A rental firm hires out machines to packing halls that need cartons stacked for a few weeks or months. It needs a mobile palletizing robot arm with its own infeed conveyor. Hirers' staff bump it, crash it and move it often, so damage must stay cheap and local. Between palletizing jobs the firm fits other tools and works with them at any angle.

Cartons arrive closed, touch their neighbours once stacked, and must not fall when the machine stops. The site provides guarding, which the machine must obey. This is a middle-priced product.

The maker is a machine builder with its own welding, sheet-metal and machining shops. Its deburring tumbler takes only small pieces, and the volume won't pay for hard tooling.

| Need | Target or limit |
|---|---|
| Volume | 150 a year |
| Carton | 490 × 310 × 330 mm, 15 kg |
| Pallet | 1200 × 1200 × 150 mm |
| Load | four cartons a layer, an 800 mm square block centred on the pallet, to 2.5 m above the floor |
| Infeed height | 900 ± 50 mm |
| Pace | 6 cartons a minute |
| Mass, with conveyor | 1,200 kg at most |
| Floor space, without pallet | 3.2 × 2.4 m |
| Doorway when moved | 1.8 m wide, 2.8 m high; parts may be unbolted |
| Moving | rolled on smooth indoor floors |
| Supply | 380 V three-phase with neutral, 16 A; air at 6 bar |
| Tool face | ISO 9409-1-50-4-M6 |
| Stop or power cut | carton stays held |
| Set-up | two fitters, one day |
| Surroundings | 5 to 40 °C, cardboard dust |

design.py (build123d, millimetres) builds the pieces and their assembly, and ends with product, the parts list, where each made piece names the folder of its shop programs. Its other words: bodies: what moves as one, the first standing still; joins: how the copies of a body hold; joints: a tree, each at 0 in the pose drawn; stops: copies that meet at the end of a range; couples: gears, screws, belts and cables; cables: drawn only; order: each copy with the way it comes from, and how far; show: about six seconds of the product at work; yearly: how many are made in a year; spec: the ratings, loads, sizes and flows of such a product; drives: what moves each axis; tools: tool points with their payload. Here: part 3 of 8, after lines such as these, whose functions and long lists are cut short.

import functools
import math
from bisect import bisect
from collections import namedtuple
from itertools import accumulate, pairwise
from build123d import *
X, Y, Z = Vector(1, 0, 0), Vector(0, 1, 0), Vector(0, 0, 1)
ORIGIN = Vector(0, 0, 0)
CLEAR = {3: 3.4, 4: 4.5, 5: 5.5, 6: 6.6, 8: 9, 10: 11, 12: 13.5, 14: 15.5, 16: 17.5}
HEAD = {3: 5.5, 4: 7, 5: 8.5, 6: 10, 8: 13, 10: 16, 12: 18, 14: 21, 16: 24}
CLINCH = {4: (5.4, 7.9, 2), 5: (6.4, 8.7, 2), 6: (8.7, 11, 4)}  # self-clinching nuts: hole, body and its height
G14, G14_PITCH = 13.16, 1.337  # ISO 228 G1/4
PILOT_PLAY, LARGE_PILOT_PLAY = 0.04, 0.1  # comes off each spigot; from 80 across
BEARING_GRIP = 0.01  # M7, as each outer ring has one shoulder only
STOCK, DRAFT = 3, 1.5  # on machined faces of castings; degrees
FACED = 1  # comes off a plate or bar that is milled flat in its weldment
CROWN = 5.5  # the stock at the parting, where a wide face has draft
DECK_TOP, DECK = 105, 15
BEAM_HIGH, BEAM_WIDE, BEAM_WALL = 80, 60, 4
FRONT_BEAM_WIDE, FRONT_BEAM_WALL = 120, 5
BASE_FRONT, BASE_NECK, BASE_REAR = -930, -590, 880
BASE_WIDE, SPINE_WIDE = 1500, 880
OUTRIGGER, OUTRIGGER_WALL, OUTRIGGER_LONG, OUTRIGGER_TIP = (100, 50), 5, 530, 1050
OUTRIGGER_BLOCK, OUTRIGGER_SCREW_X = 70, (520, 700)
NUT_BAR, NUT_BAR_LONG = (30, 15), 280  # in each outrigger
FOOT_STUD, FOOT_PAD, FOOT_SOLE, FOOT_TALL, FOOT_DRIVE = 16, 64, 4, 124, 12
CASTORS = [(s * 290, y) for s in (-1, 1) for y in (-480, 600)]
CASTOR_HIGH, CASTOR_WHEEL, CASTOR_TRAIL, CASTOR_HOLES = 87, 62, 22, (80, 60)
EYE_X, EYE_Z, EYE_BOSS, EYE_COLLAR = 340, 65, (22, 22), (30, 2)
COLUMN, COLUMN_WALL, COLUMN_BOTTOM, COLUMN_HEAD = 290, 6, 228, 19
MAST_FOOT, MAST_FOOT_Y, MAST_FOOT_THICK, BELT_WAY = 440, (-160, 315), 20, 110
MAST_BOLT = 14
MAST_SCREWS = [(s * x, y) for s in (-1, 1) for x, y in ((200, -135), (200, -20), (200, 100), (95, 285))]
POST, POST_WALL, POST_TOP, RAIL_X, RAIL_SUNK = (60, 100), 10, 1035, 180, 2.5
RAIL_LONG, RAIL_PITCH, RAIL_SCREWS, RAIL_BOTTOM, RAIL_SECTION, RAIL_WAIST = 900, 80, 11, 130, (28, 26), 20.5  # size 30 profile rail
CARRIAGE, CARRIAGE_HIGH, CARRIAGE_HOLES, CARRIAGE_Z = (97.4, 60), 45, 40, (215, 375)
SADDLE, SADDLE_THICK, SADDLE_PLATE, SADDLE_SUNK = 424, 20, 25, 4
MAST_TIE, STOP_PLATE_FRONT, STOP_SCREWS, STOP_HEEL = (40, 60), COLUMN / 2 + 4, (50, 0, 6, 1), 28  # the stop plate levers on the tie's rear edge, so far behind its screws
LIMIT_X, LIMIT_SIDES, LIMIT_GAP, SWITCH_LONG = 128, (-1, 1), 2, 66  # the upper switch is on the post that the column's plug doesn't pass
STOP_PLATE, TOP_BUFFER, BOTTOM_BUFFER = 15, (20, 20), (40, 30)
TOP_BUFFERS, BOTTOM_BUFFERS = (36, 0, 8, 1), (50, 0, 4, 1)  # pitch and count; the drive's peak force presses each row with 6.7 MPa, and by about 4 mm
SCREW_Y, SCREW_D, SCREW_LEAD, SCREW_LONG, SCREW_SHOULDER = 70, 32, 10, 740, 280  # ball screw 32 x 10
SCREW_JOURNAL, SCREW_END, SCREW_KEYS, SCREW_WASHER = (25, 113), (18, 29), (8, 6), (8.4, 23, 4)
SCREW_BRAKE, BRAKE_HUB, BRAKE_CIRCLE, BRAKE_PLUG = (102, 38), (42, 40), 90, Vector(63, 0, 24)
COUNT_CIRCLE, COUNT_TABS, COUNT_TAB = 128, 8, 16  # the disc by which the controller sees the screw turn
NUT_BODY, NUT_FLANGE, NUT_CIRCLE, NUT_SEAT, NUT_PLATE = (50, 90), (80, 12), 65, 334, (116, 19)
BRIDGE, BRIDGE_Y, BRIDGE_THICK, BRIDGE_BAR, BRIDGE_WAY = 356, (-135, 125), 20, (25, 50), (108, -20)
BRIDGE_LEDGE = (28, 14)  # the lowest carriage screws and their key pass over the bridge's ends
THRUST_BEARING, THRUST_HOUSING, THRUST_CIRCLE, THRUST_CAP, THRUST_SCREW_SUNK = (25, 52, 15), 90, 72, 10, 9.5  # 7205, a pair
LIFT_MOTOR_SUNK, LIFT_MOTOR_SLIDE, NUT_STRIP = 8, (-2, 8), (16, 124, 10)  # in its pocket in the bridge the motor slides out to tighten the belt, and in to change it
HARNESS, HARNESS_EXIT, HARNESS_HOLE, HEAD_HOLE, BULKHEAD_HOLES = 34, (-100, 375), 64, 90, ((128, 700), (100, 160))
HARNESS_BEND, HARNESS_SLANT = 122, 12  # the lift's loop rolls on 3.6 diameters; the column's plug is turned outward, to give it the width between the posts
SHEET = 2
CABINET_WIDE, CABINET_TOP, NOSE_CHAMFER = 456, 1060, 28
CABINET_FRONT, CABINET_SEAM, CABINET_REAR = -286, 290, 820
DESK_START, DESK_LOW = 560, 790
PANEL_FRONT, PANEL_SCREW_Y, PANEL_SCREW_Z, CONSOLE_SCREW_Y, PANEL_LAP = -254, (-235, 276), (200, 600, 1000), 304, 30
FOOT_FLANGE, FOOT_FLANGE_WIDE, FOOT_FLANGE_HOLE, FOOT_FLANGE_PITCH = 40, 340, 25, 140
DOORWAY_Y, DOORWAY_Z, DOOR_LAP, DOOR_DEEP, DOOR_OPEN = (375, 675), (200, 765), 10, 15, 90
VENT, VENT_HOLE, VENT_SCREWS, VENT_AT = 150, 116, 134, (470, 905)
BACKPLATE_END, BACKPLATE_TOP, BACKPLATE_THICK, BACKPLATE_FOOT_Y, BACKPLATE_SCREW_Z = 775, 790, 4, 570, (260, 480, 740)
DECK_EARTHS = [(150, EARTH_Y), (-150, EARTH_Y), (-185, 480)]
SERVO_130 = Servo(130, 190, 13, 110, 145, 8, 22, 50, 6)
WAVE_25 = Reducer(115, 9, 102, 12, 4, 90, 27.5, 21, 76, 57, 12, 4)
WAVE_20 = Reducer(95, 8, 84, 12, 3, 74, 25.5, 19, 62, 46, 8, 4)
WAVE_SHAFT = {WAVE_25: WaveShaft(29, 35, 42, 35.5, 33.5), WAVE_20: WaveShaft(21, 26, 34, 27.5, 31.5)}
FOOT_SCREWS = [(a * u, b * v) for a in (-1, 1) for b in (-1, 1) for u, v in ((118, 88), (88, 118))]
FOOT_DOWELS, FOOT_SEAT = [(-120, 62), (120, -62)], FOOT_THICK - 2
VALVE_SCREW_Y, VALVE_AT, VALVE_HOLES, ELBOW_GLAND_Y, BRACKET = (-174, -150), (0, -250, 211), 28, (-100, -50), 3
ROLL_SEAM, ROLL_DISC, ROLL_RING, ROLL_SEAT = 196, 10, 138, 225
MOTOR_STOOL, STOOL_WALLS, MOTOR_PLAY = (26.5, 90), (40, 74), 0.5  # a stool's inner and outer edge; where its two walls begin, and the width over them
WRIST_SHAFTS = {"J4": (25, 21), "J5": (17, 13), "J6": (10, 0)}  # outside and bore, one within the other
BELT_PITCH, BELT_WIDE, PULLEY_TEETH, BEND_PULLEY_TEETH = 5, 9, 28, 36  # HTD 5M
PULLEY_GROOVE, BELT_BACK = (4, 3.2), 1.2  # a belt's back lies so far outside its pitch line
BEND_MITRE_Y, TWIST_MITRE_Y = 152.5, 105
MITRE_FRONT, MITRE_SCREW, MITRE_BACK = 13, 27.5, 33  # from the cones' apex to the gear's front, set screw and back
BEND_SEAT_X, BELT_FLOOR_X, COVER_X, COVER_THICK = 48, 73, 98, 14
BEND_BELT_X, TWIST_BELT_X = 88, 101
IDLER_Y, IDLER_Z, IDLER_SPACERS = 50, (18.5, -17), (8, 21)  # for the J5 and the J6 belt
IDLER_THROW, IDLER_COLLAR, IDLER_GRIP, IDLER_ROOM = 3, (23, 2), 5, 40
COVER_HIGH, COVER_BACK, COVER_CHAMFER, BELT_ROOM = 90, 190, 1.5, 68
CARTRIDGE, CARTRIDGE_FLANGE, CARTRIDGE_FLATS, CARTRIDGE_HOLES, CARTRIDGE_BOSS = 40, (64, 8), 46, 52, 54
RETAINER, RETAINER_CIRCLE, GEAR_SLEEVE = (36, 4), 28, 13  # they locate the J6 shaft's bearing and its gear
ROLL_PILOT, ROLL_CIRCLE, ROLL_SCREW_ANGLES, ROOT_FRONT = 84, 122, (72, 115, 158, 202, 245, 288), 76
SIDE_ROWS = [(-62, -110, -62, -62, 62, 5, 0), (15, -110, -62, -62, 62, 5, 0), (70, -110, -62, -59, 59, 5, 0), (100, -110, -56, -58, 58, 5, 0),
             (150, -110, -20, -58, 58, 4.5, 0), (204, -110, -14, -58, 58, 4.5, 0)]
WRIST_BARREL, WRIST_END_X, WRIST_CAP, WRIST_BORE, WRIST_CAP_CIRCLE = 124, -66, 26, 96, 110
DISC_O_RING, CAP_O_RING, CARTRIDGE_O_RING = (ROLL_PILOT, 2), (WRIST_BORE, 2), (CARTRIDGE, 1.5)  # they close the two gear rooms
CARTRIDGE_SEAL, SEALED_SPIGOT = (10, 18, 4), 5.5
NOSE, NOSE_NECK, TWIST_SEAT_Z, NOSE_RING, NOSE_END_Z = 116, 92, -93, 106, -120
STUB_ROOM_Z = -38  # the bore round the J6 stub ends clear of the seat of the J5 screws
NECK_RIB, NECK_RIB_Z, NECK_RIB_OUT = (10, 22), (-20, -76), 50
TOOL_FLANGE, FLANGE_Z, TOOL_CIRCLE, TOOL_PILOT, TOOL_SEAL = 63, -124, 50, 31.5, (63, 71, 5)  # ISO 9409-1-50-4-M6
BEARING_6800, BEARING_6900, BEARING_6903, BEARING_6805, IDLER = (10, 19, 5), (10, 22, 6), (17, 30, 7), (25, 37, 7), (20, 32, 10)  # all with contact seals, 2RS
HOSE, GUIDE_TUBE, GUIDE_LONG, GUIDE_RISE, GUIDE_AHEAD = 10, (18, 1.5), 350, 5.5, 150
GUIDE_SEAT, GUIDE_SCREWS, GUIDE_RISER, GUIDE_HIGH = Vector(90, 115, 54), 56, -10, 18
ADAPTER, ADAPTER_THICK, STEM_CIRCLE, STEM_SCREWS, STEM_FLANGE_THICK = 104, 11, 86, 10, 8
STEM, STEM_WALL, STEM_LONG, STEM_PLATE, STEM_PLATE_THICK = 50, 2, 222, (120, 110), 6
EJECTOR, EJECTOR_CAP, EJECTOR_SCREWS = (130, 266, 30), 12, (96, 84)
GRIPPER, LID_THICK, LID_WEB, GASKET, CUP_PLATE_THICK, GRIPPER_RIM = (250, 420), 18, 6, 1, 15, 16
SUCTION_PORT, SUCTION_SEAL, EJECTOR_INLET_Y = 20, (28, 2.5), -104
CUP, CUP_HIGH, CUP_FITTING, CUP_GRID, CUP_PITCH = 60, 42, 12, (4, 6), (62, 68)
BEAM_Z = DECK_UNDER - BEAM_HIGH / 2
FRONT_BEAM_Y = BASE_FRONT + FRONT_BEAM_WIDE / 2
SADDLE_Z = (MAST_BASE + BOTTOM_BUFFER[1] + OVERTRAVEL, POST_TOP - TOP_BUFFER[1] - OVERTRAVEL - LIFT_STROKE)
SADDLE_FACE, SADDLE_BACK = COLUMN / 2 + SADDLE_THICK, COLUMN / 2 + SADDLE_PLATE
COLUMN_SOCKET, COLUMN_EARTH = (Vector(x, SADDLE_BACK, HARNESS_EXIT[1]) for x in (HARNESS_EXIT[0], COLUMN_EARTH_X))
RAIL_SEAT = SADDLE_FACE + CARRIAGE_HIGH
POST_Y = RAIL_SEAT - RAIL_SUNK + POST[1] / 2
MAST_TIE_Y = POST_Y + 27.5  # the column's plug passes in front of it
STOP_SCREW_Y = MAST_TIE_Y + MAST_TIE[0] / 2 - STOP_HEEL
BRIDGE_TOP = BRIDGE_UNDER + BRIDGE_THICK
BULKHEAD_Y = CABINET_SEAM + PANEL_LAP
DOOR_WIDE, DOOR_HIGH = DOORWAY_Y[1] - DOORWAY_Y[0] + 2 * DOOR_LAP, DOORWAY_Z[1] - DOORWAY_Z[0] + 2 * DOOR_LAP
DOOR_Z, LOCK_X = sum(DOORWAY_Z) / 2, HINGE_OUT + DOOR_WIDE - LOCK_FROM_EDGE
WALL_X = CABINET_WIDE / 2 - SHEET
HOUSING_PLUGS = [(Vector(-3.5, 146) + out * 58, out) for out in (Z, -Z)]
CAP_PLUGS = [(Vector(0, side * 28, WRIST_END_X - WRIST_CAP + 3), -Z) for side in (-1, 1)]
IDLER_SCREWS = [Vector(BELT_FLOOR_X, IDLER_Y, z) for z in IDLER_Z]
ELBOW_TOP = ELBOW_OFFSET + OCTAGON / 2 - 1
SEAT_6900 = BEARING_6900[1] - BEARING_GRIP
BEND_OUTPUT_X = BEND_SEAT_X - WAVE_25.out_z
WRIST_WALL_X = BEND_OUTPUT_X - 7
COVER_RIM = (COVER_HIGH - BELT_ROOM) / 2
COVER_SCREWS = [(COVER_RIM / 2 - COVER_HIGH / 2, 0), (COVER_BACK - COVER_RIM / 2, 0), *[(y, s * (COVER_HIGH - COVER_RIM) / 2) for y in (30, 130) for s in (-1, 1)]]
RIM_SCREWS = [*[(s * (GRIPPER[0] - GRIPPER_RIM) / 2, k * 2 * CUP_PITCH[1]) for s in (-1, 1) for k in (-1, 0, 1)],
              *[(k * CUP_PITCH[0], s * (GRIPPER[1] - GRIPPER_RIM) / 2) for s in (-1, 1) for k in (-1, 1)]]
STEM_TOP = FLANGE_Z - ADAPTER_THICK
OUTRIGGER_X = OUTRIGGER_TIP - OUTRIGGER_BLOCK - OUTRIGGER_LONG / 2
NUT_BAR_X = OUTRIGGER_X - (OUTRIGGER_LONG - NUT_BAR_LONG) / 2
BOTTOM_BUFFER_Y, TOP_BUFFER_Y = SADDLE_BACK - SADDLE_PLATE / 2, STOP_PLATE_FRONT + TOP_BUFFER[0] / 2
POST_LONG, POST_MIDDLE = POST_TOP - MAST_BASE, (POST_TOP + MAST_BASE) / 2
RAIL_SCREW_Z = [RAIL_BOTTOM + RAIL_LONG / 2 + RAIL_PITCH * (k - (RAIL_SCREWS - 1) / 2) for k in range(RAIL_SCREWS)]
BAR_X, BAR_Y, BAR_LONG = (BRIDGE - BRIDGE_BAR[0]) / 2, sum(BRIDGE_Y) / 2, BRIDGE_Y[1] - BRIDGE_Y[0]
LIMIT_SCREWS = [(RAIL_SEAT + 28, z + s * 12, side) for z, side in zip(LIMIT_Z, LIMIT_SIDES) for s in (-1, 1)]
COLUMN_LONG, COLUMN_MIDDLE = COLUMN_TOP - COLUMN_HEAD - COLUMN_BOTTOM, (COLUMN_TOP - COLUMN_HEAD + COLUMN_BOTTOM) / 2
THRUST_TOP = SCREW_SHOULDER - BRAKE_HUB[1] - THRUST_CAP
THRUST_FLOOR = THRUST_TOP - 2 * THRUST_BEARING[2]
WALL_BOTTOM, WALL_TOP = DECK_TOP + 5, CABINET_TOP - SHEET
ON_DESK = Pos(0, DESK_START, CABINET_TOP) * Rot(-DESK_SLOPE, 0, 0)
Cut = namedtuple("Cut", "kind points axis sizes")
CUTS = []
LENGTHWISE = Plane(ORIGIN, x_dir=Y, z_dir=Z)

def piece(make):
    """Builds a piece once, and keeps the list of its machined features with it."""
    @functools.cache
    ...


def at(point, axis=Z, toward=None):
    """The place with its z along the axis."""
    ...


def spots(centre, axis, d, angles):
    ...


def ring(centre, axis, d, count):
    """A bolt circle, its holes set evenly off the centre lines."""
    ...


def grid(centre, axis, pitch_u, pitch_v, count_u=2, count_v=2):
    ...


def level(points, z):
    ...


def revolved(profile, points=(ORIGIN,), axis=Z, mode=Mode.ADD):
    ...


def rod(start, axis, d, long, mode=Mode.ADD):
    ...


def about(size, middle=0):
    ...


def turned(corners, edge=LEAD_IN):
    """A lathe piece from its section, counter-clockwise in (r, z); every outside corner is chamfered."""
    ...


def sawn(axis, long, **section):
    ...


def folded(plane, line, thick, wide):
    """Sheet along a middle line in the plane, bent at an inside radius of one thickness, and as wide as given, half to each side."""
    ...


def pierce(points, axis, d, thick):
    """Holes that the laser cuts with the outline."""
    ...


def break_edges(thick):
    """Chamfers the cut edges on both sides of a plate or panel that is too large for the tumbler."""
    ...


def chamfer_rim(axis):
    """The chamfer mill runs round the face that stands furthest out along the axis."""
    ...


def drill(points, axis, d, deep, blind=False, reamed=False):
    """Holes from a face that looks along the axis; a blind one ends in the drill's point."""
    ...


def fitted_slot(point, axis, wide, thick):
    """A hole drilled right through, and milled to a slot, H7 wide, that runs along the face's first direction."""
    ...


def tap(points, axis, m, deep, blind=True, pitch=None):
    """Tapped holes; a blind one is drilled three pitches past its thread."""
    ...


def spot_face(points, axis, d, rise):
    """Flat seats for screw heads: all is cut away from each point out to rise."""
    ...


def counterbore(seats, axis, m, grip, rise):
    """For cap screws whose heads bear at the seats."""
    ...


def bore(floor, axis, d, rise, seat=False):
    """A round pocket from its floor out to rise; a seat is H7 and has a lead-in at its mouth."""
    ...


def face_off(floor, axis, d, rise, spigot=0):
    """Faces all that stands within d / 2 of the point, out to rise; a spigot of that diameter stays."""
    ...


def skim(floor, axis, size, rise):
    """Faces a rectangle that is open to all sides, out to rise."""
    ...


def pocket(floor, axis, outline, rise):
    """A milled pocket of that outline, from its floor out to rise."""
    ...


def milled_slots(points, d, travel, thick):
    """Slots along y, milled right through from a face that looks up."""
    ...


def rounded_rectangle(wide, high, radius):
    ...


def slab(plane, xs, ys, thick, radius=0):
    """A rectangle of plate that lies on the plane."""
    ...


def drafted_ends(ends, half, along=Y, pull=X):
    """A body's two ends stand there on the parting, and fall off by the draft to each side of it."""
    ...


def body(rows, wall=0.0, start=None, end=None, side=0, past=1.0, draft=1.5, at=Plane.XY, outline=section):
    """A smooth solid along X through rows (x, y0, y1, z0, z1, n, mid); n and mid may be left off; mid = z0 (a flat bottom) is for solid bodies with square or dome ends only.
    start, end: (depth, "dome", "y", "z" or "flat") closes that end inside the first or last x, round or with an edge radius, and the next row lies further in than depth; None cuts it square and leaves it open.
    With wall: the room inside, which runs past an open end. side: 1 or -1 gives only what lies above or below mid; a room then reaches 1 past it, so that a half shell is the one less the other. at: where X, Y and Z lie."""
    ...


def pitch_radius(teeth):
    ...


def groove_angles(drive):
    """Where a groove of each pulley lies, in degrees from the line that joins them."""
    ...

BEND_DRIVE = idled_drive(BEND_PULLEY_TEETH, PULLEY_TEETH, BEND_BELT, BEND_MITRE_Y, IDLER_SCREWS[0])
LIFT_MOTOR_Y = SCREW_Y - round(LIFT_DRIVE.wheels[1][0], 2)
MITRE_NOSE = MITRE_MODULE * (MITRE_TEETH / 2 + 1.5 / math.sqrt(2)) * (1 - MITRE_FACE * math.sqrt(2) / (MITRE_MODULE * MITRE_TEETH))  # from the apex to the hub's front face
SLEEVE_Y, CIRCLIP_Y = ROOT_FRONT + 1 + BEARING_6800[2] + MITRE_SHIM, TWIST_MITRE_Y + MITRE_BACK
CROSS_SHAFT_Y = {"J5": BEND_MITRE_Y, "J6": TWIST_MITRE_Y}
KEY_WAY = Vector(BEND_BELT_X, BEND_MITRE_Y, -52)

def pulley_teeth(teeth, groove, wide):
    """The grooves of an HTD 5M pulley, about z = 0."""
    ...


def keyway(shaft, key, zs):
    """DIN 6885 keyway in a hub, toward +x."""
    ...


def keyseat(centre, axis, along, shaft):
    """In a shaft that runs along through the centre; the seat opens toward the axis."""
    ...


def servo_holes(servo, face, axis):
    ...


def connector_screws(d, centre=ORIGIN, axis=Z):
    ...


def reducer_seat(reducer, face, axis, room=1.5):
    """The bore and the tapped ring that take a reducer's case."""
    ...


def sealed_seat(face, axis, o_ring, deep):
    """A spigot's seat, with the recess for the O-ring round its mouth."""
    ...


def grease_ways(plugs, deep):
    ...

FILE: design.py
@piece
def make_roll_disc():
    """The dark ring at J4: z runs forward from the reducer's output face."""
    r, face = WAVE_25, ROLL_SEAT - WAVE_25.out_z - ROLL_SEAM
    boss, seat, wide = ROLL_SEAT - r.out_z - BEND_MITRE_Y - MITRE_BACK, (BEARING_6903[1] - BEARING_GRIP) / 2, BEARING_6903[2]
    with BuildPart() as disc:
        turned([(13, 0), (r.out / 2, 0), (r.out / 2, face - ROLL_DISC), (ROLL_RING / 2 - 1, face - ROLL_DISC), (ROLL_RING / 2 - 1, face), ((ROLL_PILOT - LARGE_PILOT_PLAY) / 2, face),
                ((ROLL_PILOT - LARGE_PILOT_PLAY) / 2, face + SEALED_SPIGOT), (20, face + SEALED_SPIGOT), (20, boss), (seat, boss), (seat, boss - wide), (13, boss - wide)])
        counterbore(ring(Z * (face - 2), Z, r.out_circle, r.out_count), Z, r.out_screw, face - 2, 2 + SEALED_SPIGOT)
        tap(spots(Z * face, Z, ROLL_CIRCLE, ROLL_SCREW_ANGLES), Z, 6, ROLL_DISC, blind=False)
        drill(spots(Z * face, Z, ROLL_CIRCLE, [0]), Z, 6, ROLL_DISC, reamed=True)
    return disc.part


@piece
def make_cartridge():
    """Carries a cross shaft on two ball bearings, with a lip seal between them; z is the wrist's x."""
    low, high, seat = MITRE_BACK, BELT_FLOOR_X + CARTRIDGE_FLANGE[1], SEAT_6900 / 2
    sleeve, rim, wide = (CARTRIDGE - PILOT_PLAY) / 2, CARTRIDGE_FLANGE[0] / 2, BEARING_6900[2]
    seal, floor = CARTRIDGE_SEAL[1] / 2, low + wide + CARTRIDGE_SEAL[2] + 1
    with BuildPart() as cartridge:
        turned([(7.5, floor), (seal, floor), (seal, low + wide), (seat, low + wide), (seat, low), (sleeve, low), (sleeve, BELT_FLOOR_X), (rim, BELT_FLOOR_X), (rim, high), (seat, high),
                (seat, high - wide), (7.5, high - wide)], 0.3)
        for side in (-1, 1):
            skim((side * (CARTRIDGE_FLATS / 2 + 8), 0, BELT_FLOOR_X - 1), Z, (16, 2 * rim), CARTRIDGE_FLANGE[1] + 1)
        counterbore(grid(Z * (high - 4.5), Z, 0, CARTRIDGE_HOLES, 1, 2), Z, 4, CARTRIDGE_FLANGE[1] - 4.5, 4.5)
    return cartridge.part


def retainer_screws(face, axis):
    return ring(face, axis, RETAINER_CIRCLE, 3)


@piece
def make_bearing_retainer():
    """Its spigot holds the outer ring of the J6 shaft's bearing on the housing's shoulder."""
    (d, thick), spigot, inside = RETAINER, (BEARING_6800[1] - LARGE_PILOT_PLAY) / 2, BEARING_6800[1] / 2 - 1.5
    with BuildPart() as retainer:
        turned([(inside, -1), (spigot, -1), (spigot, 0), (d / 2, 0), (d / 2, thick), (inside, thick)], 0.3)
        drill(retainer_screws(Z * thick, Z), Z, CLEAR[3], thick)
    return retainer.part


@piece
def make_gear_sleeve():
    """With a shim, it sets the J6 shaft's mitre gear at its mounting distance from the bearing."""
    long = round(TWIST_MITRE_Y + MITRE_NOSE - SLEEVE_Y, 2)
    with BuildPart() as sleeve:
        turned([(0, 0), (GEAR_SLEEVE / 2, 0), (GEAR_SLEEVE / 2, long), (0, long)], 0.2)
        drill([Z * long], Z, WRIST_SHAFTS["J6"][0] + 0.1, long, reamed=True)
    return sleeve.part


@piece
def make_bend_pulley():
    """On the J5 reducer's input; it also carries the shaft that passes through to J6. z = 0 is the belt's middle."""
    wave, tip, seat = WAVE_SHAFT[WAVE_25], pitch_radius(BEND_PULLEY_TEETH) - 0.57, SEAT_6900 / 2
    back = BEND_SEAT_X + wave.long - BEND_BELT_X
    with BuildPart() as pulley:
        turned([(9, back), (wave.end / 2, back), (wave.end / 2, back - 2), (24, back - 2), (24, -5.5), (tip, -5.5), (tip, 6), (seat, 6), (seat, 6 - BEARING_6900[2]), (9, 6 - BEARING_6900[2])], 0.3)
        grooves = pulley_teeth(BEND_PULLEY_TEETH, groove_angles(BEND_DRIVE)[0], 12)
        CUTS.append(Cut("grooves", [Z * -5.5], Z, {"faces": grooves.faces(), "rise": 11.5, "long": PULLEY_GROOVE[0], "wide": PULLEY_GROOVE[1]}))
        counterbore(spots(Z * 2.5, Z, wave.circle, range(0, 360, 60)), Z, 3, 2.5 - back, 3.5)
    return pulley.part


@piece
def make_idler_bush():
    """Its screw passes off centre: half a turn with a pin key presses the idler onto the belt's back, and takes up 4.5 mm of belt."""
    (collar, thick), seat, top = IDLER_COLLAR, IDLER[0] / 2 + BEARING_GRIP / 2, IDLER_COLLAR[1] + IDLER[2]
    with BuildPart() as bush:
        turned([(0, 0), (collar / 2, 0), (collar / 2, thick), (seat, thick), (seat, top), (0, top)], 0.3)
        counterbore([(IDLER_THROW, 0, IDLER_GRIP)], Z, 5, IDLER_GRIP, top - IDLER_GRIP)
        drill([(-6, 0, top)], Z, 3, 5, blind=True)
    return bush.part


@piece
def make_twist_stub():
    """Takes the last mitre gear on the J6 reducer's input; z is the wrist's."""
    wave, shaft = WAVE_SHAFT[WAVE_20], WRIST_SHAFTS["J6"][0] / 2 - 0.01
    seat = TWIST_SEAT_Z + wave.long
    with BuildPart() as stub:
        turned([(0, seat - 4), ((wave.bore - PILOT_PLAY) / 2, seat - 4), ((wave.bore - PILOT_PLAY) / 2, seat), (wave.end / 2, seat), (wave.end / 2, seat + 5), (8, seat + 5), (8, -MITRE_BACK),
                (shaft, -MITRE_BACK), (shaft, -MITRE_FRONT), (0, -MITRE_FRONT)])
        drill(spots(Z * (seat + 5), Z, wave.circle, range(0, 360, 60)), Z, CLEAR[3], 5)
        keyseat(Z * (2 - MITRE_SCREW), -X, Z, WRIST_SHAFTS["J6"][0])
    return stub.part


# ======== Wrist housing, wrist body and flange


def cover_outline(inset):
    """The oval cover, seen along x: round about J5, squarer at the back."""
    half, back, corner = COVER_HIGH / 2 - inset, COVER_BACK - inset, 32 - inset
    with BuildSketch() as outline:
        with BuildLine():
            FilletPolyline((0, -half), (back, -half), (back, half), (0, half), radius=corner)
            ThreePointArc((0, half), (-half, 0), (0, -half))
        make_face()
    return outline.sketch


@functools.cache
def wrist_housing_skin():
    with BuildPart() as skin:
        rod(X * 84, -X, WRIST_BARREL - 2, 50)
        drafted_ends((BEND_SEAT_X - CROWN, 100), WRIST_BARREL, X, Z)
        add(body(SIDE_ROWS, start=(62, "y"), at=LENGTHWISE))
        drafted_ends((-WRIST_BARREL, COVER_X + CROWN), 2 * WRIST_BARREL, X, Z)
        with BuildSketch(Plane.XY):
            with BuildLine():
                Polyline((ROLL_RING / 2, 180), (ROLL_RING / 2, ROLL_SEAM + 10), (0, ROLL_SEAM + 10), (0, ROOT_FRONT - STOCK - 1), (22, ROOT_FRONT - STOCK))
                Spline((22, ROOT_FRONT - STOCK), (36, 92), (52, 113), (61, 146), (ROLL_RING / 2, 180))
            make_face()
        revolve(axis=Axis.Y)
        rod(Y * TWIST_MITRE_Y, X, CARTRIDGE_BOSS, BELT_FLOOR_X)  # closes the gear room round the J6 cartridge
        drafted_ends((-WRIST_BARREL, ROLL_SEAM + CROWN), WRIST_BARREL, Y, Z)
    return skin.part


@functools.cache
def wrist_housing_cores():
    with BuildPart() as gears:
        wide = ROLL_PILOT / 2 - STOCK
        revolved([(0, ROOT_FRONT + 15), (19, ROOT_FRONT + 15), (23, ROOT_FRONT + 19), (25, 108), (wide, 130), (wide, ROLL_SEAM + 50), (0, ROLL_SEAM + 60)], axis=Y)
    with BuildPart() as belts:
        extrude(at(X * (BELT_FLOOR_X + STOCK), X) * cover_outline(COVER_RIM + STOCK), 70, dir=X)
        rod(X * (BELT_FLOOR_X + STOCK), -X, 2 * (BELT_ROOM / 2 - STOCK - 1), 58)
    return gears.part, belts.part

@piece
def make_wrist_housing():
    with BuildPart() as housing:
        add(wrist_housing_skin())
        add(wrist_housing_cores(), mode=Mode.SUBTRACT)
        # From the cover's side: the belt room, the two cartridges and the idlers
        skim((COVER_X, 68, 0), X, (270, 130), CROWN)
        pocket(X * BELT_FLOOR_X, X, cover_outline(COVER_RIM), COVER_X - BELT_FLOOR_X)
        tap([(COVER_X, y, z) for y, z in COVER_SCREWS], X, 4, 9)
        for y in CROSS_SHAFT_Y.values():
            sealed_seat(Vector(BELT_FLOOR_X, y), X, CARTRIDGE_O_RING, BELT_FLOOR_X - 10)
            tap(grid((BELT_FLOOR_X, y, 0), X, 0, CARTRIDGE_HOLES, 1, 2), X, 4, 8)
        for screw in IDLER_SCREWS:
            bore(screw, X, IDLER_ROOM, COVER_X - BELT_FLOOR_X)
        tap(IDLER_SCREWS, X, 5, 10.5)
        # From the wrist body's side: the J5 reducer
        bore(X * BEND_SEAT_X, -X, WRIST_BARREL + 3, 34)
        reducer_seat(WAVE_25, X * BEND_SEAT_X, -X)
        # From behind: the J4 disc
        skim((20, ROLL_SEAM, 0), Y, (190, ROLL_RING + 4), CROWN)
        sealed_seat(Y * ROLL_SEAM, Y, DISC_O_RING, SEALED_SPIGOT + 0.5)
        drill(spots(Y * ROLL_SEAM, Y, ROLL_CIRCLE, [0]), Y, 6, 10, blind=True, reamed=True)
        drill(spots(Y * ROLL_SEAM, Y, ROLL_CIRCLE, ROLL_SCREW_ANGLES), Y, CLEAR[6], 13)
        # From the front: screw seats and the J6 shaft's bearing
        spot_face(spots(Y * (ROLL_SEAM - 12), Y, ROLL_CIRCLE, ROLL_SCREW_ANGLES), -Y, 18, 76)
        bore(Y * ROOT_FRONT, -Y, RETAINER[0] + 2, STOCK + 1)
        bore(Y * (ROOT_FRONT + 1 + BEARING_6800[2]), -Y, BEARING_6800[1] - BEARING_GRIP, BEARING_6800[2] + 1, seat=True)
        drill([Y * (ROOT_FRONT + 1 + BEARING_6800[2])], -Y, 16, 10)
        tap(retainer_screws(Y * ROOT_FRONT, -Y), -Y, 3, 8)
        # From below: the key's way to the set screw of the J5 pulley
        spot_face([KEY_WAY], -Z, 14, 8)
        tap([KEY_WAY], -Z, 8, -KEY_WAY.Z - BELT_ROOM / 2 + 3, blind=False)
        # From above: the hose guide
        pocket(GUIDE_SEAT, Z, rounded_rectangle(34, GUIDE_SCREWS + 32, 6), 7)
        tap(grid(GUIDE_SEAT, Z, 0, GUIDE_SCREWS, 1, 2), Z, 5, 10)
        grease_ways(HOUSING_PLUGS, 9)
    return housing.part


@piece
def make_wrist_cover():
    with BuildPart() as cover:
        extrude(cover_outline(0), COVER_THICK, dir=Z)
        chamfer(cover.faces().sort_by(Axis.Z)[-1].edges(), COVER_CHAMFER)
        pocket(Z * (COVER_THICK - 3), -Z, cover_outline(COVER_RIM), COVER_THICK - 3)
        bore((IDLER_Y, IDLER_Z[1], COVER_THICK - 3), -Z, IDLER_ROOM, COVER_THICK - 3)
        counterbore(level(COVER_SCREWS, COVER_THICK - 4), Z, 4, COVER_THICK - 4, 4)
    return cover.part


@functools.cache
def wrist_body_skin():
    barrel, end = WRIST_BARREL / 2, BEND_SEAT_X - 1
    with BuildPart() as skin:
        revolved([(0, WRIST_END_X - 10), (barrel, WRIST_END_X - 10), (barrel, -46), (barrel - 4, -38), (barrel - 4, 6), (barrel, 16), (barrel, end + 10), (0, end + 10)], axis=X)
        drafted_ends((WRIST_END_X - CROWN, end + CROWN), WRIST_BARREL, X, Y)
        revolved([(0, 0), (NOSE_NECK / 2 - 4, 0), (NOSE_NECK / 2, 63), (NOSE / 2, 73), (NOSE / 2, 10 - TWIST_SEAT_Z), (0, 10 - TWIST_SEAT_Z)], axis=-Z)
        drafted_ends((TWIST_SEAT_Z - CROWN, WRIST_BARREL), WRIST_BARREL, Z, Y)
        with BuildSketch(Plane.XZ):  # the rib down the front of the neck
            Polygon(*[(side * wide / 2, z) for side in (-1, 1) for wide, z in list(zip(NECK_RIB, NECK_RIB_Z))[::-side]], align=None)
        extrude(amount=NECK_RIB_OUT, taper=DRAFT)
    return skin.part


@functools.cache
def wrist_body_core():
    room = WRIST_BORE / 2 - STOCK
    with BuildPart() as core:
        revolved([(0, -120), (room, -110), (room, 13), (room - 4, 17), (17, 17), (17, 31), (WAVE_25.flange / 2 - 4, 31), (WAVE_25.flange / 2 - 4, 80), (0, 92)], axis=X)
        revolved([(0, 30), (17, 30), (17, 72), (WAVE_20.body / 2 - STOCK, 72), (WAVE_20.body / 2 - STOCK, 130), (0, 138)], axis=-Z)
    return core.part


@piece
def make_wrist_body():
    r = WAVE_25
    with BuildPart() as wrist:
        add(wrist_body_skin())
        add(wrist_body_core(), mode=Mode.SUBTRACT)
        bore(X * (BEND_SEAT_X - 1), X, WRIST_BARREL + 4, CROWN)
        bore(X * (BEND_OUTPUT_X + 2), X, r.flange + 2, BEND_SEAT_X - BEND_OUTPUT_X - 3)
        bore(X * BEND_OUTPUT_X, X, r.out, 2, seat=True)
        bore(X * 16, X, WAVE_SHAFT[r].d + 5, BEND_OUTPUT_X - 16)
        drill(ring(X * BEND_OUTPUT_X, X, r.out_circle, r.out_count), X, CLEAR[r.out_screw], 11)
        face_off(X * WRIST_END_X, -X, WRIST_BARREL + 6, CROWN)
        sealed_seat(X * WRIST_END_X, -X, CAP_O_RING, SEALED_SPIGOT + 0.5)
        bore(X * WRIST_WALL_X, -X, r.out_circle + 10, 3)
        tap(ring(X * WRIST_END_X, -X, WRIST_CAP_CIRCLE, 6), -X, 4, 9)
        face_off(Z * TWIST_SEAT_Z, -Z, NOSE + 6, CROWN)
        reducer_seat(WAVE_20, Z * TWIST_SEAT_Z, -Z)
        bore(Z * STUB_ROOM_Z, -Z, 40, STUB_ROOM_Z - TWIST_SEAT_Z - WAVE_20.deep - 1.5)
    return wrist.part


@piece
def make_wrist_cap():
    """Closes the wrist body and carries the far end of the through shaft; z is the wrist's x."""
    rim, spigot, seat, out = WRIST_BARREL / 2, (WRIST_BORE - LARGE_PILOT_PLAY) / 2, -MITRE_BACK - BEARING_6900[2], WRIST_END_X - WRIST_CAP
    with BuildPart() as cap:
        turned([(0, out), (rim - 22, out), (rim - 4, out + 6), (rim, out + 10), (rim, WRIST_END_X), (spigot, WRIST_END_X), (spigot, WRIST_END_X + SEALED_SPIGOT), (16, WRIST_END_X + SEALED_SPIGOT), (16, -MITRE_BACK),
                (SEAT_6900 / 2, -MITRE_BACK), (SEAT_6900 / 2, seat), (9, seat), (9, seat - 3), (0, seat - 3)])
        counterbore(ring(Z * (WRIST_END_X - 6), -Z, WRIST_CAP_CIRCLE, 6), -Z, 4, 6, WRIST_CAP - 6)
        grease_ways(CAP_PLUGS, 17)
    return cap.part


@piece
def make_nose_ring():
    """Clamps the J6 reducer's flange and holds the tool flange's lip seal; z is the wrist's."""
    r, seat = WAVE_20, TWIST_SEAT_Z - WAVE_20.thick
    case = TWIST_SEAT_Z - r.out_z + 2.5
    with BuildPart() as nose:
        turned([(TOOL_SEAL[1] / 2, NOSE_END_Z), (NOSE_RING / 2, NOSE_END_Z), (NOSE_RING / 2, TWIST_SEAT_Z - 0.5), (r.flange / 2 + 0.02, TWIST_SEAT_Z - 0.5), (r.flange / 2 + 0.02, seat),
                (r.body / 2 + 0.5, seat), (r.body / 2 + 0.5, case), (TOOL_SEAL[1] / 2 - 2, case), (TOOL_SEAL[1] / 2 - 2, NOSE_END_Z + TOOL_SEAL[2]), (TOOL_SEAL[1] / 2, NOSE_END_Z + TOOL_SEAL[2])])
        counterbore(ring(Z * (NOSE_END_Z + 8), -Z, r.circle, r.count), -Z, r.screw, seat - NOSE_END_Z - 8, 8)
    return nose.part


@piece
def make_tool_flange():
    """ISO 9409-1-50-4-M6, with its 31.5 H7 pilot and 6 H7 pin hole."""
    r, back = WAVE_20, TWIST_SEAT_Z - WAVE_20.out_z
    spigot = (WAVE_SHAFT[r].d + 5 - PILOT_PLAY) / 2
    with BuildPart() as flange:
        turned([(0, FLANGE_Z + 6), (TOOL_PILOT / 2, FLANGE_Z + 6), (TOOL_PILOT / 2, FLANGE_Z), (TOOL_FLANGE / 2, FLANGE_Z), (TOOL_FLANGE / 2, back), (spigot, back), (spigot, back + 2), (0, back + 2)])
        counterbore(ring(Z * (FLANGE_Z + 5), -Z, r.out_circle, r.out_count), -Z, r.out_screw, back - FLANGE_Z - 5, 5)
        tap(ring(Z * FLANGE_Z, -Z, TOOL_CIRCLE, 4), -Z, 6, back - FLANGE_Z, blind=False)
        drill(spots(Z * FLANGE_Z, -Z, TOOL_CIRCLE, [0]), -Z, 6, back - FLANGE_Z, reamed=True)
    return flange.part


# ======== Air line and gripper


@piece
def make_valve_bracket():
    """In the elbow's frame, less the height of its seat."""
    shelf, riser = VALVE_AT[2] - ELBOW_TOP - BRACKET / 2, VALVE_SCREW_Y[0] - 15
    with BuildPart() as bracket:
        folded(Plane.YZ, [(VALVE_SCREW_Y[1] + 10, BRACKET / 2), (riser, BRACKET / 2), (riser, shelf), (VALVE_AT[1] - 16, shelf)], BRACKET, 44)
        pierce([(0, y, BRACKET) for y in VALVE_SCREW_Y], Z, CLEAR[5], BRACKET)
        drill(grid((0, VALVE_AT[1], shelf + BRACKET / 2), Z, VALVE_HOLES, 0, 2, 1), Z, CLINCH[4][0], BRACKET)
    return bracket.part


@piece
def make_guide_post():
    """The standoff of the hose guide; the tube is welded to its riser."""
    with BuildPart() as post:
        folded(Plane.XZ, [(8, BRACKET / 2), (GUIDE_RISER, BRACKET / 2), (GUIDE_RISER, GUIDE_HIGH + 7)], BRACKET, GUIDE_SCREWS + 18)
        drill(grid(Z * BRACKET, Z, 0, GUIDE_SCREWS, 1, 2), Z, CLEAR[5], BRACKET)
    return post.part


@piece
def make_hose_guide():
    with BuildPart() as guide:
        sawn(Y, GUIDE_LONG, d=GUIDE_TUBE[0], wall=GUIDE_TUBE[1])
    return guide.part


@piece
def make_tool_adapter():
    spigot = (TOOL_PILOT - PILOT_PLAY) / 2
    with BuildPart() as adapter:
        turned([(0, STEM_TOP + 3), (15, STEM_TOP + 3), (15, STEM_TOP), (ADAPTER / 2, STEM_TOP), (ADAPTER / 2, FLANGE_Z), (spigot, FLANGE_Z), (spigot, FLANGE_Z + 4), (0, FLANGE_Z + 4)])
        counterbore(ring(Z * (STEM_TOP + 6.5), -Z, TOOL_CIRCLE, 4), -Z, 6, ADAPTER_THICK - 6.5, 6.5)
        tap(ring(Z * STEM_TOP, -Z, STEM_CIRCLE, STEM_SCREWS), -Z, 6, ADAPTER_THICK, blind=False)
        fitted_slot((TOOL_CIRCLE / 2, 0, STEM_TOP), -Z, 6, ADAPTER_THICK)  # the spigot centres the adapter, and the dowel only clocks it
    return adapter.part


@piece
def make_stem_flange():
    spigot, under = (30 - PILOT_PLAY) / 2, -STEM_FLANGE_THICK
    with BuildPart() as flange:
        turned([(10, under), (ADAPTER / 2, under), (ADAPTER / 2, 0), (spigot, 0), (spigot, 2.5), (10, 2.5)])
        drill(ring(ORIGIN, Z, STEM_CIRCLE, STEM_SCREWS), Z, CLEAR[6], STEM_FLANGE_THICK)
    return flange.part


@piece
def make_stem_tube():
    with BuildPart() as tube:
        sawn(Z, STEM_LONG, d=STEM, wall=STEM_WALL)
    return tube.part


@piece
def make_stem_plate():
    with BuildPart() as plate:
        slab(Plane.XY, about(STEM_PLATE[0]), about(STEM_PLATE[1]), STEM_PLATE_THICK, 8)
        pierce(grid(Z * STEM_PLATE_THICK, Z, *EJECTOR_SCREWS), Z, CLEAR[6], STEM_PLATE_THICK)
        pierce(ring(Z * STEM_PLATE_THICK, Z, STEM_CIRCLE, STEM_SCREWS), Z, HEAD[6] + 2, STEM_PLATE_THICK)  # a driver's way to the flange's screws
    return plate.part


def vacuum_room(bosses):
    with BuildSketch() as outline:
        RectangleRounded(GRIPPER[0] - 2 * GRIPPER_RIM, GRIPPER[1] - 2 * GRIPPER_RIM, 12)
        if bosses:
            with GridLocations(*EJECTOR_SCREWS, 2, 2):
                Circle(10, mode=Mode.SUBTRACT)
    return outline.sketch


@piece
def make_gripper_lid():
    with BuildPart() as lid:
        sawn(Y, GRIPPER[1], w=LID_THICK, h=GRIPPER[0])
        pocket(Z * (LID_THICK / 2 - LID_WEB), -Z, vacuum_room(True), LID_THICK - LID_WEB)
        tap(level(RIM_SCREWS, -LID_THICK / 2), -Z, 5, 11.5)
        drill([Z * (LID_THICK / 2)], Z, SUCTION_PORT, LID_WEB)
        tap(grid(Z * (LID_THICK / 2), Z, *EJECTOR_SCREWS), Z, 6, 10.5)  # blind, as the vacuum lies under them
        for side in (Z, -Z):
            chamfer_rim(side)
    return lid.part


@piece
def make_gripper_gasket():
    with BuildPart() as gasket:
        with BuildSketch():
            Rectangle(*GRIPPER)
            add(vacuum_room(False), mode=Mode.SUBTRACT)
        extrude(amount=GASKET)
        pierce(level(RIM_SCREWS, GASKET), Z, CLEAR[5], GASKET)
    return gasket.part


@piece
def make_cup_plate():
    floor = 9
    with BuildPart() as plate:
        sawn(Y, GRIPPER[1], w=CUP_PLATE_THICK, h=GRIPPER[0])
        pocket(Z * (floor - CUP_PLATE_THICK / 2), Z, vacuum_room(False), CUP_PLATE_THICK - floor)
        tap(grid(Z * (-CUP_PLATE_THICK / 2), -Z, *CUP_PITCH, *CUP_GRID), -Z, G14, floor, blind=False, pitch=G14_PITCH)
        counterbore(level(RIM_SCREWS, 6 - CUP_PLATE_THICK / 2), -Z, 5, CUP_PLATE_THICK - 6, 6)
        for side in (Z, -Z):
            chamfer_rim(side)
    return plate.part


# ======== Base


def box_tube(long, wide=BEAM_WIDE, high=BEAM_HIGH, wall=BEAM_WALL):
    with BuildPart() as tube:
        sawn(X, long, w=wide, h=high, wall=wall)
    return tube.part


@piece
def make_front_beam():
    with BuildPart() as beam:
        sawn(X, BASE_WIDE, w=FRONT_BEAM_WIDE, h=BEAM_HIGH, wall=FRONT_BEAM_WALL)
        drill([(s * x, 0, BEAM_HIGH / 2) for s in (-1, 1) for x in OUTRIGGER_SCREW_X], Z, CLEAR[12], FRONT_BEAM_WALL)
        drill([(EYE_X, -FRONT_BEAM_WIDE / 2, EYE_Z - BEAM_Z)], -Y, EYE_BOSS[0], FRONT_BEAM_WALL)
    return beam.part


@piece
def make_eye_boss():
    """Welded into the front beam, for the towing eye."""
    shank, long, rim, top = EYE_BOSS[0] / 2 - 0.1, EYE_BOSS[1], EYE_COLLAR[0] / 2, EYE_COLLAR[1]
    with BuildPart() as boss:
        turned([(0, top - long), (shank, top - long), (shank, 0), (rim, 0), (rim, top), (0, top)])
        tap([Z * top], Z, 12, long, blind=False)
    return boss.part


@piece
def make_end_beam():
    return box_tube(BASE_NECK - BASE_FRONT - FRONT_BEAM_WIDE)


@piece
def make_neck_beam():
    return box_tube(BASE_WIDE - 2 * BEAM_WIDE)


@piece
def make_short_tie():
    return box_tube(BASE_NECK - BEAM_WIDE - BASE_FRONT - FRONT_BEAM_WIDE)


@piece
def make_spine_beam():
    return box_tube(BASE_REAR - BASE_NECK)


@piece
def make_base_tie():
    return box_tube(SPINE_WIDE - 2 * BEAM_WIDE)


@piece
def make_front_deck():
    with BuildPart() as deck:
        slab(Plane.XY, about(BASE_WIDE), (BASE_FRONT, BASE_NECK), DECK, 5)
        pierce([(s * x, FRONT_BEAM_Y, DECK) for s in (-1, 1) for x in OUTRIGGER_SCREW_X], Z, 24, DECK)
        break_edges(DECK)
    return deck.part


def cabinet_screws(z):
    """Where the feet of nose, bulkhead, desk and backplate meet the deck."""
    rows = {"nose": CABINET_FRONT + FOOT_FLANGE_HOLE, "bulkhead": BULKHEAD_Y - SHEET + FOOT_FLANGE_HOLE, "desk": CABINET_REAR - SHEET + FOOT_FLANGE_HOLE}
    screws = {name: grid((0, y, z), Z, 2 * FOOT_FLANGE_PITCH, 0, 2, 1) for name, y in rows.items()}
    return screws | {"backplate": grid((BACKPLATE_THICK / 2 - FOOT_FLANGE_HOLE, BACKPLATE_FOOT_Y, z), Z, 0, FOOT_FLANGE_PITCH, 1, 3)}


def castor_screws(z):
    return [p for castor in level(CASTORS, z) for p in grid(castor, Z, *CASTOR_HOLES)]


@piece
def make_rear_deck():
    with BuildPart() as deck:
        slab(Plane.XY, about(SPINE_WIDE), (BASE_NECK, BASE_REAR), DECK, 5)
        tap(level(MAST_SCREWS, DECK), Z, MAST_BOLT, DECK, blind=False)
        tap(level(DECK_EARTHS, DECK), Z, 6, DECK, blind=False)
        tap(sum(cabinet_screws(DECK).values(), castor_screws(DECK)), Z, 8, DECK, blind=False)
        break_edges(DECK)
    return deck.part


@piece
def make_outrigger():
    with BuildPart() as tube:
        sawn(X, OUTRIGGER_LONG, w=OUTRIGGER[0], h=OUTRIGGER[1], wall=OUTRIGGER_WALL)
        drill([(x - OUTRIGGER_X, 0, OUTRIGGER[1] / 2) for x in OUTRIGGER_SCREW_X], Z, CLEAR[12], OUTRIGGER_WALL)
    return tube.part


@piece
def make_nut_bar():
    with BuildPart() as bar:
        sawn(X, NUT_BAR_LONG, w=NUT_BAR[0], h=NUT_BAR[1])
        tap([(x - NUT_BAR_X, 0, NUT_BAR[1] / 2) for x in OUTRIGGER_SCREW_X], Z, 12, NUT_BAR[1], blind=False)
    return bar.part


@piece
def make_outrigger_block():
    with BuildPart() as end:
        sawn(X, OUTRIGGER_BLOCK, w=OUTRIGGER[0], h=OUTRIGGER[1])
        tap([Z * (OUTRIGGER[1] / 2)], Z, FOOT_STUD, OUTRIGGER[1], blind=False)
    return end.part


# ======== Mast and column


@piece
def make_mast_foot():
    with BuildPart() as foot:
        with BuildSketch():
            with Locations((0, MAST_FOOT_Y[0])):
                Rectangle(MAST_FOOT, MAST_FOOT_Y[1] - MAST_FOOT_Y[0], align=(Align.CENTER, Align.MIN))
                Rectangle(BELT_WAY, BRIDGE_Y[1] - MAST_FOOT_Y[0], align=(Align.CENTER, Align.MIN), mode=Mode.SUBTRACT)
            fillet(vertices(), 10)
        extrude(amount=MAST_FOOT_THICK)
        drill(level(MAST_SCREWS, MAST_FOOT_THICK), Z, CLEAR[MAST_BOLT], MAST_FOOT_THICK)
        tap(grid((0, BOTTOM_BUFFER_Y, MAST_FOOT_THICK), Z, *BOTTOM_BUFFERS), Z, 8, MAST_FOOT_THICK, blind=False)
    return foot.part


@piece
def make_mast_post():
    """The rail's seat, and the shoulder that the rail is pushed against, are milled in the weldment."""
    wide = (POST[0] + RAIL_SECTION[0]) / 2
    with BuildPart() as post:
        sawn(Z, POST_LONG, w=POST[0], h=POST[1], wall=POST_WALL)
        skim(((wide - POST[0]) / 2, RAIL_SEAT - POST_Y, 0), -Y, (wide, POST_LONG), RAIL_SUNK)
        tap([(0, RAIL_SEAT - POST_Y, z - POST_MIDDLE) for z in RAIL_SCREW_Z], -Y, 8, POST_WALL - RAIL_SUNK, blind=False)
        for y, z, side in LIMIT_SCREWS:
            tap([(-side * POST[0] / 2, y - POST_Y, z - POST_MIDDLE)], X * -side, 5, POST_WALL, blind=False)
    return post.part


@piece
def make_mast_tie():
    with BuildPart() as tie:
        sawn(X, 2 * RAIL_X - POST[0], w=MAST_TIE[0], h=MAST_TIE[1])
        tap(grid((0, STOP_SCREW_Y - MAST_TIE_Y, MAST_TIE[1] / 2), Z, *STOP_SCREWS), Z, 10, 22)
    return tie.part


@piece
def make_bridge_bar():
    with BuildPart() as bar:
        sawn(Y, BAR_LONG, w=BRIDGE_BAR[1], h=BRIDGE_BAR[0])
        skim(Z * (BRIDGE_BAR[1] / 2 - FACED), Z, (3 * BRIDGE_BAR[0], BAR_LONG + 2), FACED)
        tap(grid(Z * (BRIDGE_BAR[1] / 2 - FACED), Z, 0, 100, 1, 3), Z, 10, 20)
    return bar.part


@piece
def make_stop_plate():
    with BuildPart() as plate:
        slab(Plane.XY, about(2 * RAIL_X + POST[0]), (STOP_PLATE_FRONT, POST_Y + POST[1] / 2), STOP_PLATE, 8)
        drill(grid((0, STOP_SCREW_Y, STOP_PLATE), Z, *STOP_SCREWS), Z, CLEAR[10], STOP_PLATE)
        tap(grid((0, TOP_BUFFER_Y, STOP_PLATE), Z, *TOP_BUFFERS), Z, 6, STOP_PLATE, blind=False)
    return plate.part


@piece
def make_limit_bracket():
    """From the post's inner face and the rail's seat."""
    reach = RAIL_X - POST[0] / 2 - LIMIT_X
    with BuildPart() as bracket:
        folded(Plane.XY, [(SHEET / 2, 38), (SHEET / 2, SHEET / 2), (reach + 14, SHEET / 2)], SHEET, 38)
        pierce(grid((SHEET, LIMIT_SCREWS[0][0] - RAIL_SEAT, 0), X, 0, LIMIT_SCREWS[1][1] - LIMIT_SCREWS[0][1], 1, 2), X, CLEAR[5], SHEET)
        pierce([(reach, SHEET, 0)], Y, 12.5, SHEET)
    return bracket.part


@piece
def make_column_tube():
    with BuildPart() as tube:
        sawn(Z, COLUMN_LONG, w=COLUMN, h=COLUMN, wall=COLUMN_WALL)
        bore((HARNESS_EXIT[0], COLUMN / 2 - COLUMN_WALL, HARNESS_EXIT[1] - COLUMN_MIDDLE), Y, HARNESS_HOLE, COLUMN_WALL)
    return tube.part


@piece
def make_column_head():
    """The arm's seat is faced in the weldment."""
    with BuildPart() as head:
        slab(Plane.XY, about(COLUMN), about(COLUMN), COLUMN_HEAD + FACED, 2 * COLUMN_WALL)
        pierce([Z * (COLUMN_HEAD + FACED)], Z, HEAD_HOLE, COLUMN_HEAD + FACED)
        skim(Z * COLUMN_HEAD, Z, (COLUMN + 2, COLUMN + 2), FACED)
        tap(level(FOOT_SCREWS, COLUMN_HEAD), Z, 14, COLUMN_HEAD, blind=False)
        drill(level(FOOT_DOWELS, COLUMN_HEAD), Z, 10, 12, blind=True, reamed=True)
        chamfer_rim(Z)
    return head.part


def carriage_screws(y):
    return [p for s in (-1, 1) for z in CARRIAGE_Z for p in grid((s * RAIL_X, y, z), Y, CARRIAGE_HOLES, CARRIAGE_HOLES)]


@piece
def make_saddle():
    """The carriages' seats are milled in the weldment. Those on +x butt against a shoulder; the other two find their place."""
    with BuildPart() as saddle:
        slab(Plane.XZ.offset(-COLUMN / 2), about(SADDLE), SADDLE_Z, -SADDLE_PLATE)
        pierce([COLUMN_SOCKET], Y, HARNESS_HOLE + 2, SADDLE_PLATE)
        for side, play in ((1, 0), (-1, 1)):
            wide = (SADDLE + CARRIAGE[1]) / 2 - RAIL_X + play
            skim((side * (SADDLE - wide) / 2, SADDLE_FACE, sum(SADDLE_Z) / 2), Y, (wide, SADDLE_Z[1] - SADDLE_Z[0]), SADDLE_PLATE - SADDLE_THICK)
        tap([COLUMN_SOCKET + p.rotate(Axis.Y, HARNESS_SLANT) for p in connector_screws(HARNESS_HOLE, axis=Y)], Y, 4, 10)
        tap([COLUMN_EARTH], Y, 6, 12)
        counterbore(carriage_screws(COLUMN / 2 + SADDLE_SUNK), -Y, 8, SADDLE_THICK - SADDLE_SUNK, SADDLE_SUNK)
    return saddle.part


def nut_screws(centre):
    """DIN 69051 ball nut, hole pattern 1."""
    return spots(centre, Z, NUT_CIRCLE, (0, 45, 135, 180, 225, 315))


@piece
def make_nut_plate():
    """The nut's seat is faced and bored in the weldment, square to the carriages' seats."""
    inner, thick = COLUMN / 2 - COLUMN_WALL, NUT_PLATE[1]
    with BuildPart() as plate:
        with BuildSketch(Plane.XY.offset(-FACED)):
            with Locations((0, inner)):
                Rectangle(2 * inner, NUT_PLATE[0], align=(Align.CENTER, Align.MAX))
            chamfer(vertices().group_by(Axis.Y)[-1], 10)
        extrude(amount=thick + FACED)
        face_off(Y * SCREW_Y, -Z, NUT_FLANGE[0] + 4, FACED)
        bore((0, SCREW_Y, thick), -Z, NUT_BODY[0], thick, seat=True)
        tap(nut_screws(Y * SCREW_Y), -Z, 8, thick, blind=False)
    return plate.part


def bridge_screws(z):
    return grid((0, BAR_Y, z), Z, 2 * BAR_X, 100, 2, 3)


def count_switch(z):
    return spots((0, SCREW_Y, z), Z, COUNT_CIRCLE, [-30])


@piece
def make_drive_bridge():
    """Carries the screw's thrust. The motor is sunk into it, so that its shaft reaches through its pulley."""
    motor, slide = Vector(0, LIFT_MOTOR_Y + sum(LIFT_MOTOR_SLIDE) / 2), LIFT_MOTOR_SLIDE[1] - LIFT_MOTOR_SLIDE[0]
    seat, room = BRIDGE_THICK - LIFT_MOTOR_SUNK, SERVO_130.frame + 2 * MOTOR_PLAY
    with BuildPart() as bridge:
        slab(Plane.XY, about(BRIDGE), BRIDGE_Y, BRIDGE_THICK, 6)
        pierce([(*BRIDGE_WAY, BRIDGE_THICK)], Z, 40, BRIDGE_THICK)
        bore(Y * SCREW_Y, Z, THRUST_BEARING[1], BRIDGE_THICK, seat=True)
        pocket(motor + Z * seat, Z, rounded_rectangle(room, room + slide, 15), LIFT_MOTOR_SUNK)
        milled_slots([motor + Z * seat], SERVO_130.pilot + 0.6, slide, seat)
        milled_slots(servo_holes(SERVO_130, motor + Z * seat, Z), CLEAR[SERVO_130.screw], slide, seat)
        drill(count_switch(BRIDGE_THICK), Z, 12.5, BRIDGE_THICK)
        for side in (-1, 1):
            skim((side * (BRIDGE - BRIDGE_LEDGE[0]) / 2, sum(BRIDGE_Y) / 2, BRIDGE_LEDGE[1]), Z, (BRIDGE_LEDGE[0], BRIDGE_Y[1] - BRIDGE_Y[0]), BRIDGE_THICK - BRIDGE_LEDGE[1])
        drill(bridge_screws(BRIDGE_LEDGE[1]), Z, CLEAR[10], BRIDGE_LEDGE[1])
        counterbore(ring((0, SCREW_Y, THRUST_SCREW_SUNK), -Z, THRUST_CIRCLE, 6), -Z, 6, BRIDGE_THICK - THRUST_SCREW_SUNK, THRUST_SCREW_SUNK)
    return bridge.part


@piece
def make_nut_strip():
    """Under the bridge; it slides with the lift motor."""
    wide, long, thick = NUT_STRIP
    with BuildPart() as strip:
        sawn(Y, long, w=thick, h=wide)
        tap(grid(Z * (thick / 2), Z, 0, SERVO_130.circle / math.sqrt(2), 1, 2), Z, SERVO_130.screw, thick, blind=False)
    return strip.part


@piece
def make_thrust_housing():
    top, floor, seat = THRUST_TOP - BRIDGE_TOP, THRUST_FLOOR - BRIDGE_TOP, THRUST_BEARING[1] / 2
    with BuildPart() as housing:
        turned([(22, -5), (seat - PILOT_PLAY / 2, -5), (seat - PILOT_PLAY / 2, 0), (THRUST_HOUSING / 2, 0), (THRUST_HOUSING / 2, top), (seat, top), (seat, floor), (22, floor)])
        drill(ring(Z * top, Z, THRUST_CIRCLE, 6), Z, CLEAR[6], top)
    return housing.part


def brake_screws(z):
    return spots(Z * z, Z, BRAKE_CIRCLE, (60, 180, 300))

@piece
def make_thrust_cap():
    """Clamps the thrust bearings and carries the screw's brake."""
    with BuildPart() as cap:
        turned([(22, 0), (SCREW_BRAKE[0] / 2, 0), (SCREW_BRAKE[0] / 2, THRUST_CAP), (17, THRUST_CAP), (17, 2), (22, 2)])
        tap(ring(Z * THRUST_CAP, Z, THRUST_CIRCLE, 6), Z, 6, THRUST_CAP, blind=False)
        tap(brake_screws(THRUST_CAP), Z, 5, THRUST_CAP, blind=False)
    return cap.part


@piece
def make_count_disc():
    """Clamped over the screw's pulley; a tab passes the switch at each 1.25 mm of lift."""
    gap = math.pi * COUNT_CIRCLE / (2 * COUNT_TABS)
    with BuildPart() as disc:
        with BuildSketch():
            Circle((COUNT_CIRCLE + COUNT_TAB) / 2)
            with PolarLocations((COUNT_CIRCLE + COUNT_TAB) / 2, COUNT_TABS):
                RectangleRounded(2.5 * COUNT_TAB, round(gap), 4, mode=Mode.SUBTRACT)
        extrude(amount=SHEET)
        pierce([Z * SHEET], Z, SCREW_END[0] + 0.2, SHEET)
        keyway(SCREW_END[0], SCREW_KEYS[1] + 0.2, (0, SHEET))
    return disc.part


@piece
def make_thrust_spacer():
    inside = THRUST_BEARING[0] / 2 + 0.05
    with BuildPart() as spacer:
        turned([(inside, 0), (16, 0), (16, THRUST_CAP), (inside, THRUST_CAP)])
    return spacer.part


# ======== Cabinet


def nose_line(inset):
    """Half of the nose in plan, so far inside its outer face."""
    corner = inset * math.tan(math.pi / 8)
    return [(WALL_X - NOSE_CHAMFER - corner, CABINET_FRONT + inset), (WALL_X - inset, CABINET_FRONT + NOSE_CHAMFER + corner)]


def both_halves(points):
    return [(-x, y) for x, y in points[::-1]] + points


def standing_wall(line, screws):
    """A wall folded in plan, with a foot bent rearward from its web."""
    web = line[len(line) // 2][1]
    folded(Plane.XY.offset((WALL_BOTTOM + WALL_TOP) / 2), line, SHEET, WALL_TOP - WALL_BOTTOM)
    folded(Plane.YZ, [(web, WALL_BOTTOM + 10), (web, DECK_TOP + SHEET / 2), (web + FOOT_FLANGE, DECK_TOP + SHEET / 2)], SHEET, FOOT_FLANGE_WIDE)
    pierce(cabinet_screws(DECK_TOP + SHEET)[screws], Z, CLEAR[8], SHEET)


def side_screws(x, ys):
    return [Vector(x, y, z) for y in ys for z in PANEL_SCREW_Z]


@piece
def make_cabinet_nose():
    with BuildPart() as nose:
        standing_wall(both_halves([*nose_line(SHEET / 2), (WALL_X - SHEET / 2, PANEL_SCREW_Y[0] + 15)]), "nose")
        for side in (-1, 1):
            drill(side_screws(side * WALL_X, PANEL_SCREW_Y[:1]), X * side, CLINCH[5][0], SHEET)
        break_edges(SHEET)
    return nose.part


def backplate_screws(y):
    return [Vector(BACKPLATE_THICK / 2 - FOOT_FLANGE_HOLE, y, z) for z in BACKPLATE_SCREW_Z]


@piece
def make_bulkhead():
    flange = WALL_X - SHEET / 2
    with BuildPart() as bulkhead:
        standing_wall(both_halves([(flange, BULKHEAD_Y - SHEET / 2), (flange, PANEL_SCREW_Y[1] - 14)]), "bulkhead")
        pierce([(x, BULKHEAD_Y, z) for x, z in BULKHEAD_HOLES], Y, HARNESS_HOLE, SHEET)
        drill(backplate_screws(BULKHEAD_Y), Y, CLINCH[5][0], SHEET)
        for side in (-1, 1):
            drill(side_screws(side * WALL_X, (PANEL_SCREW_Y[1], CONSOLE_SCREW_Y)), X * side, CLINCH[5][0], SHEET)
    return bulkhead.part


@piece
def make_cabinet_top():
    with BuildPart() as top:
        with BuildSketch():
            Polygon(*both_halves([*nose_line(0), (WALL_X, BULKHEAD_Y)]), align=None)
            fillet(vertices().filter_by(lambda v: v.Y < 0), 2 * SHEET)
            RectangleRounded(COLUMN + 8, COLUMN + 8, 2 * COLUMN_WALL + 4, mode=Mode.SUBTRACT)
        extrude(amount=SHEET)
        break_edges(SHEET)
    return top.part


@piece
def make_side_panel():
    with BuildPart() as panel:
        slab(Plane.YZ, (PANEL_FRONT, CABINET_SEAM - 1), (DECK_TOP + 1, CABINET_TOP), SHEET, 2)
        pierce(side_screws(SHEET, PANEL_SCREW_Y), X, CLEAR[5], SHEET)
        break_edges(SHEET)
    return panel.part


@piece
def make_console_side():
    vent = Vector(SHEET, *VENT_AT)
    with BuildPart() as side:
        with BuildSketch(Plane.YZ):
            Polygon((CABINET_SEAM, DECK_TOP), (CABINET_REAR, DECK_TOP), (CABINET_REAR, DESK_LOW), (DESK_START, CABINET_TOP), (CABINET_SEAM, CABINET_TOP), align=None)
            fillet(vertices(), 2 * SHEET)
            with Locations((sum(DOORWAY_Y) / 2, DOOR_Z)):
                RectangleRounded(DOOR_WIDE - 2 * DOOR_LAP, DOOR_HIGH - 2 * DOOR_LAP, 6, mode=Mode.SUBTRACT)
        extrude(amount=SHEET)
        pierce(side_screws(SHEET, [CONSOLE_SCREW_Y]), X, CLEAR[5], SHEET)
        pierce([vent], X, VENT_HOLE, SHEET)
        drill(grid(vent, X, VENT_SCREWS, VENT_SCREWS), X, CLINCH[4][0], SHEET)
        break_edges(SHEET)
    return side.part


def on_desk(across_down):
    return (ON_DESK * Pos(*across_down)).position
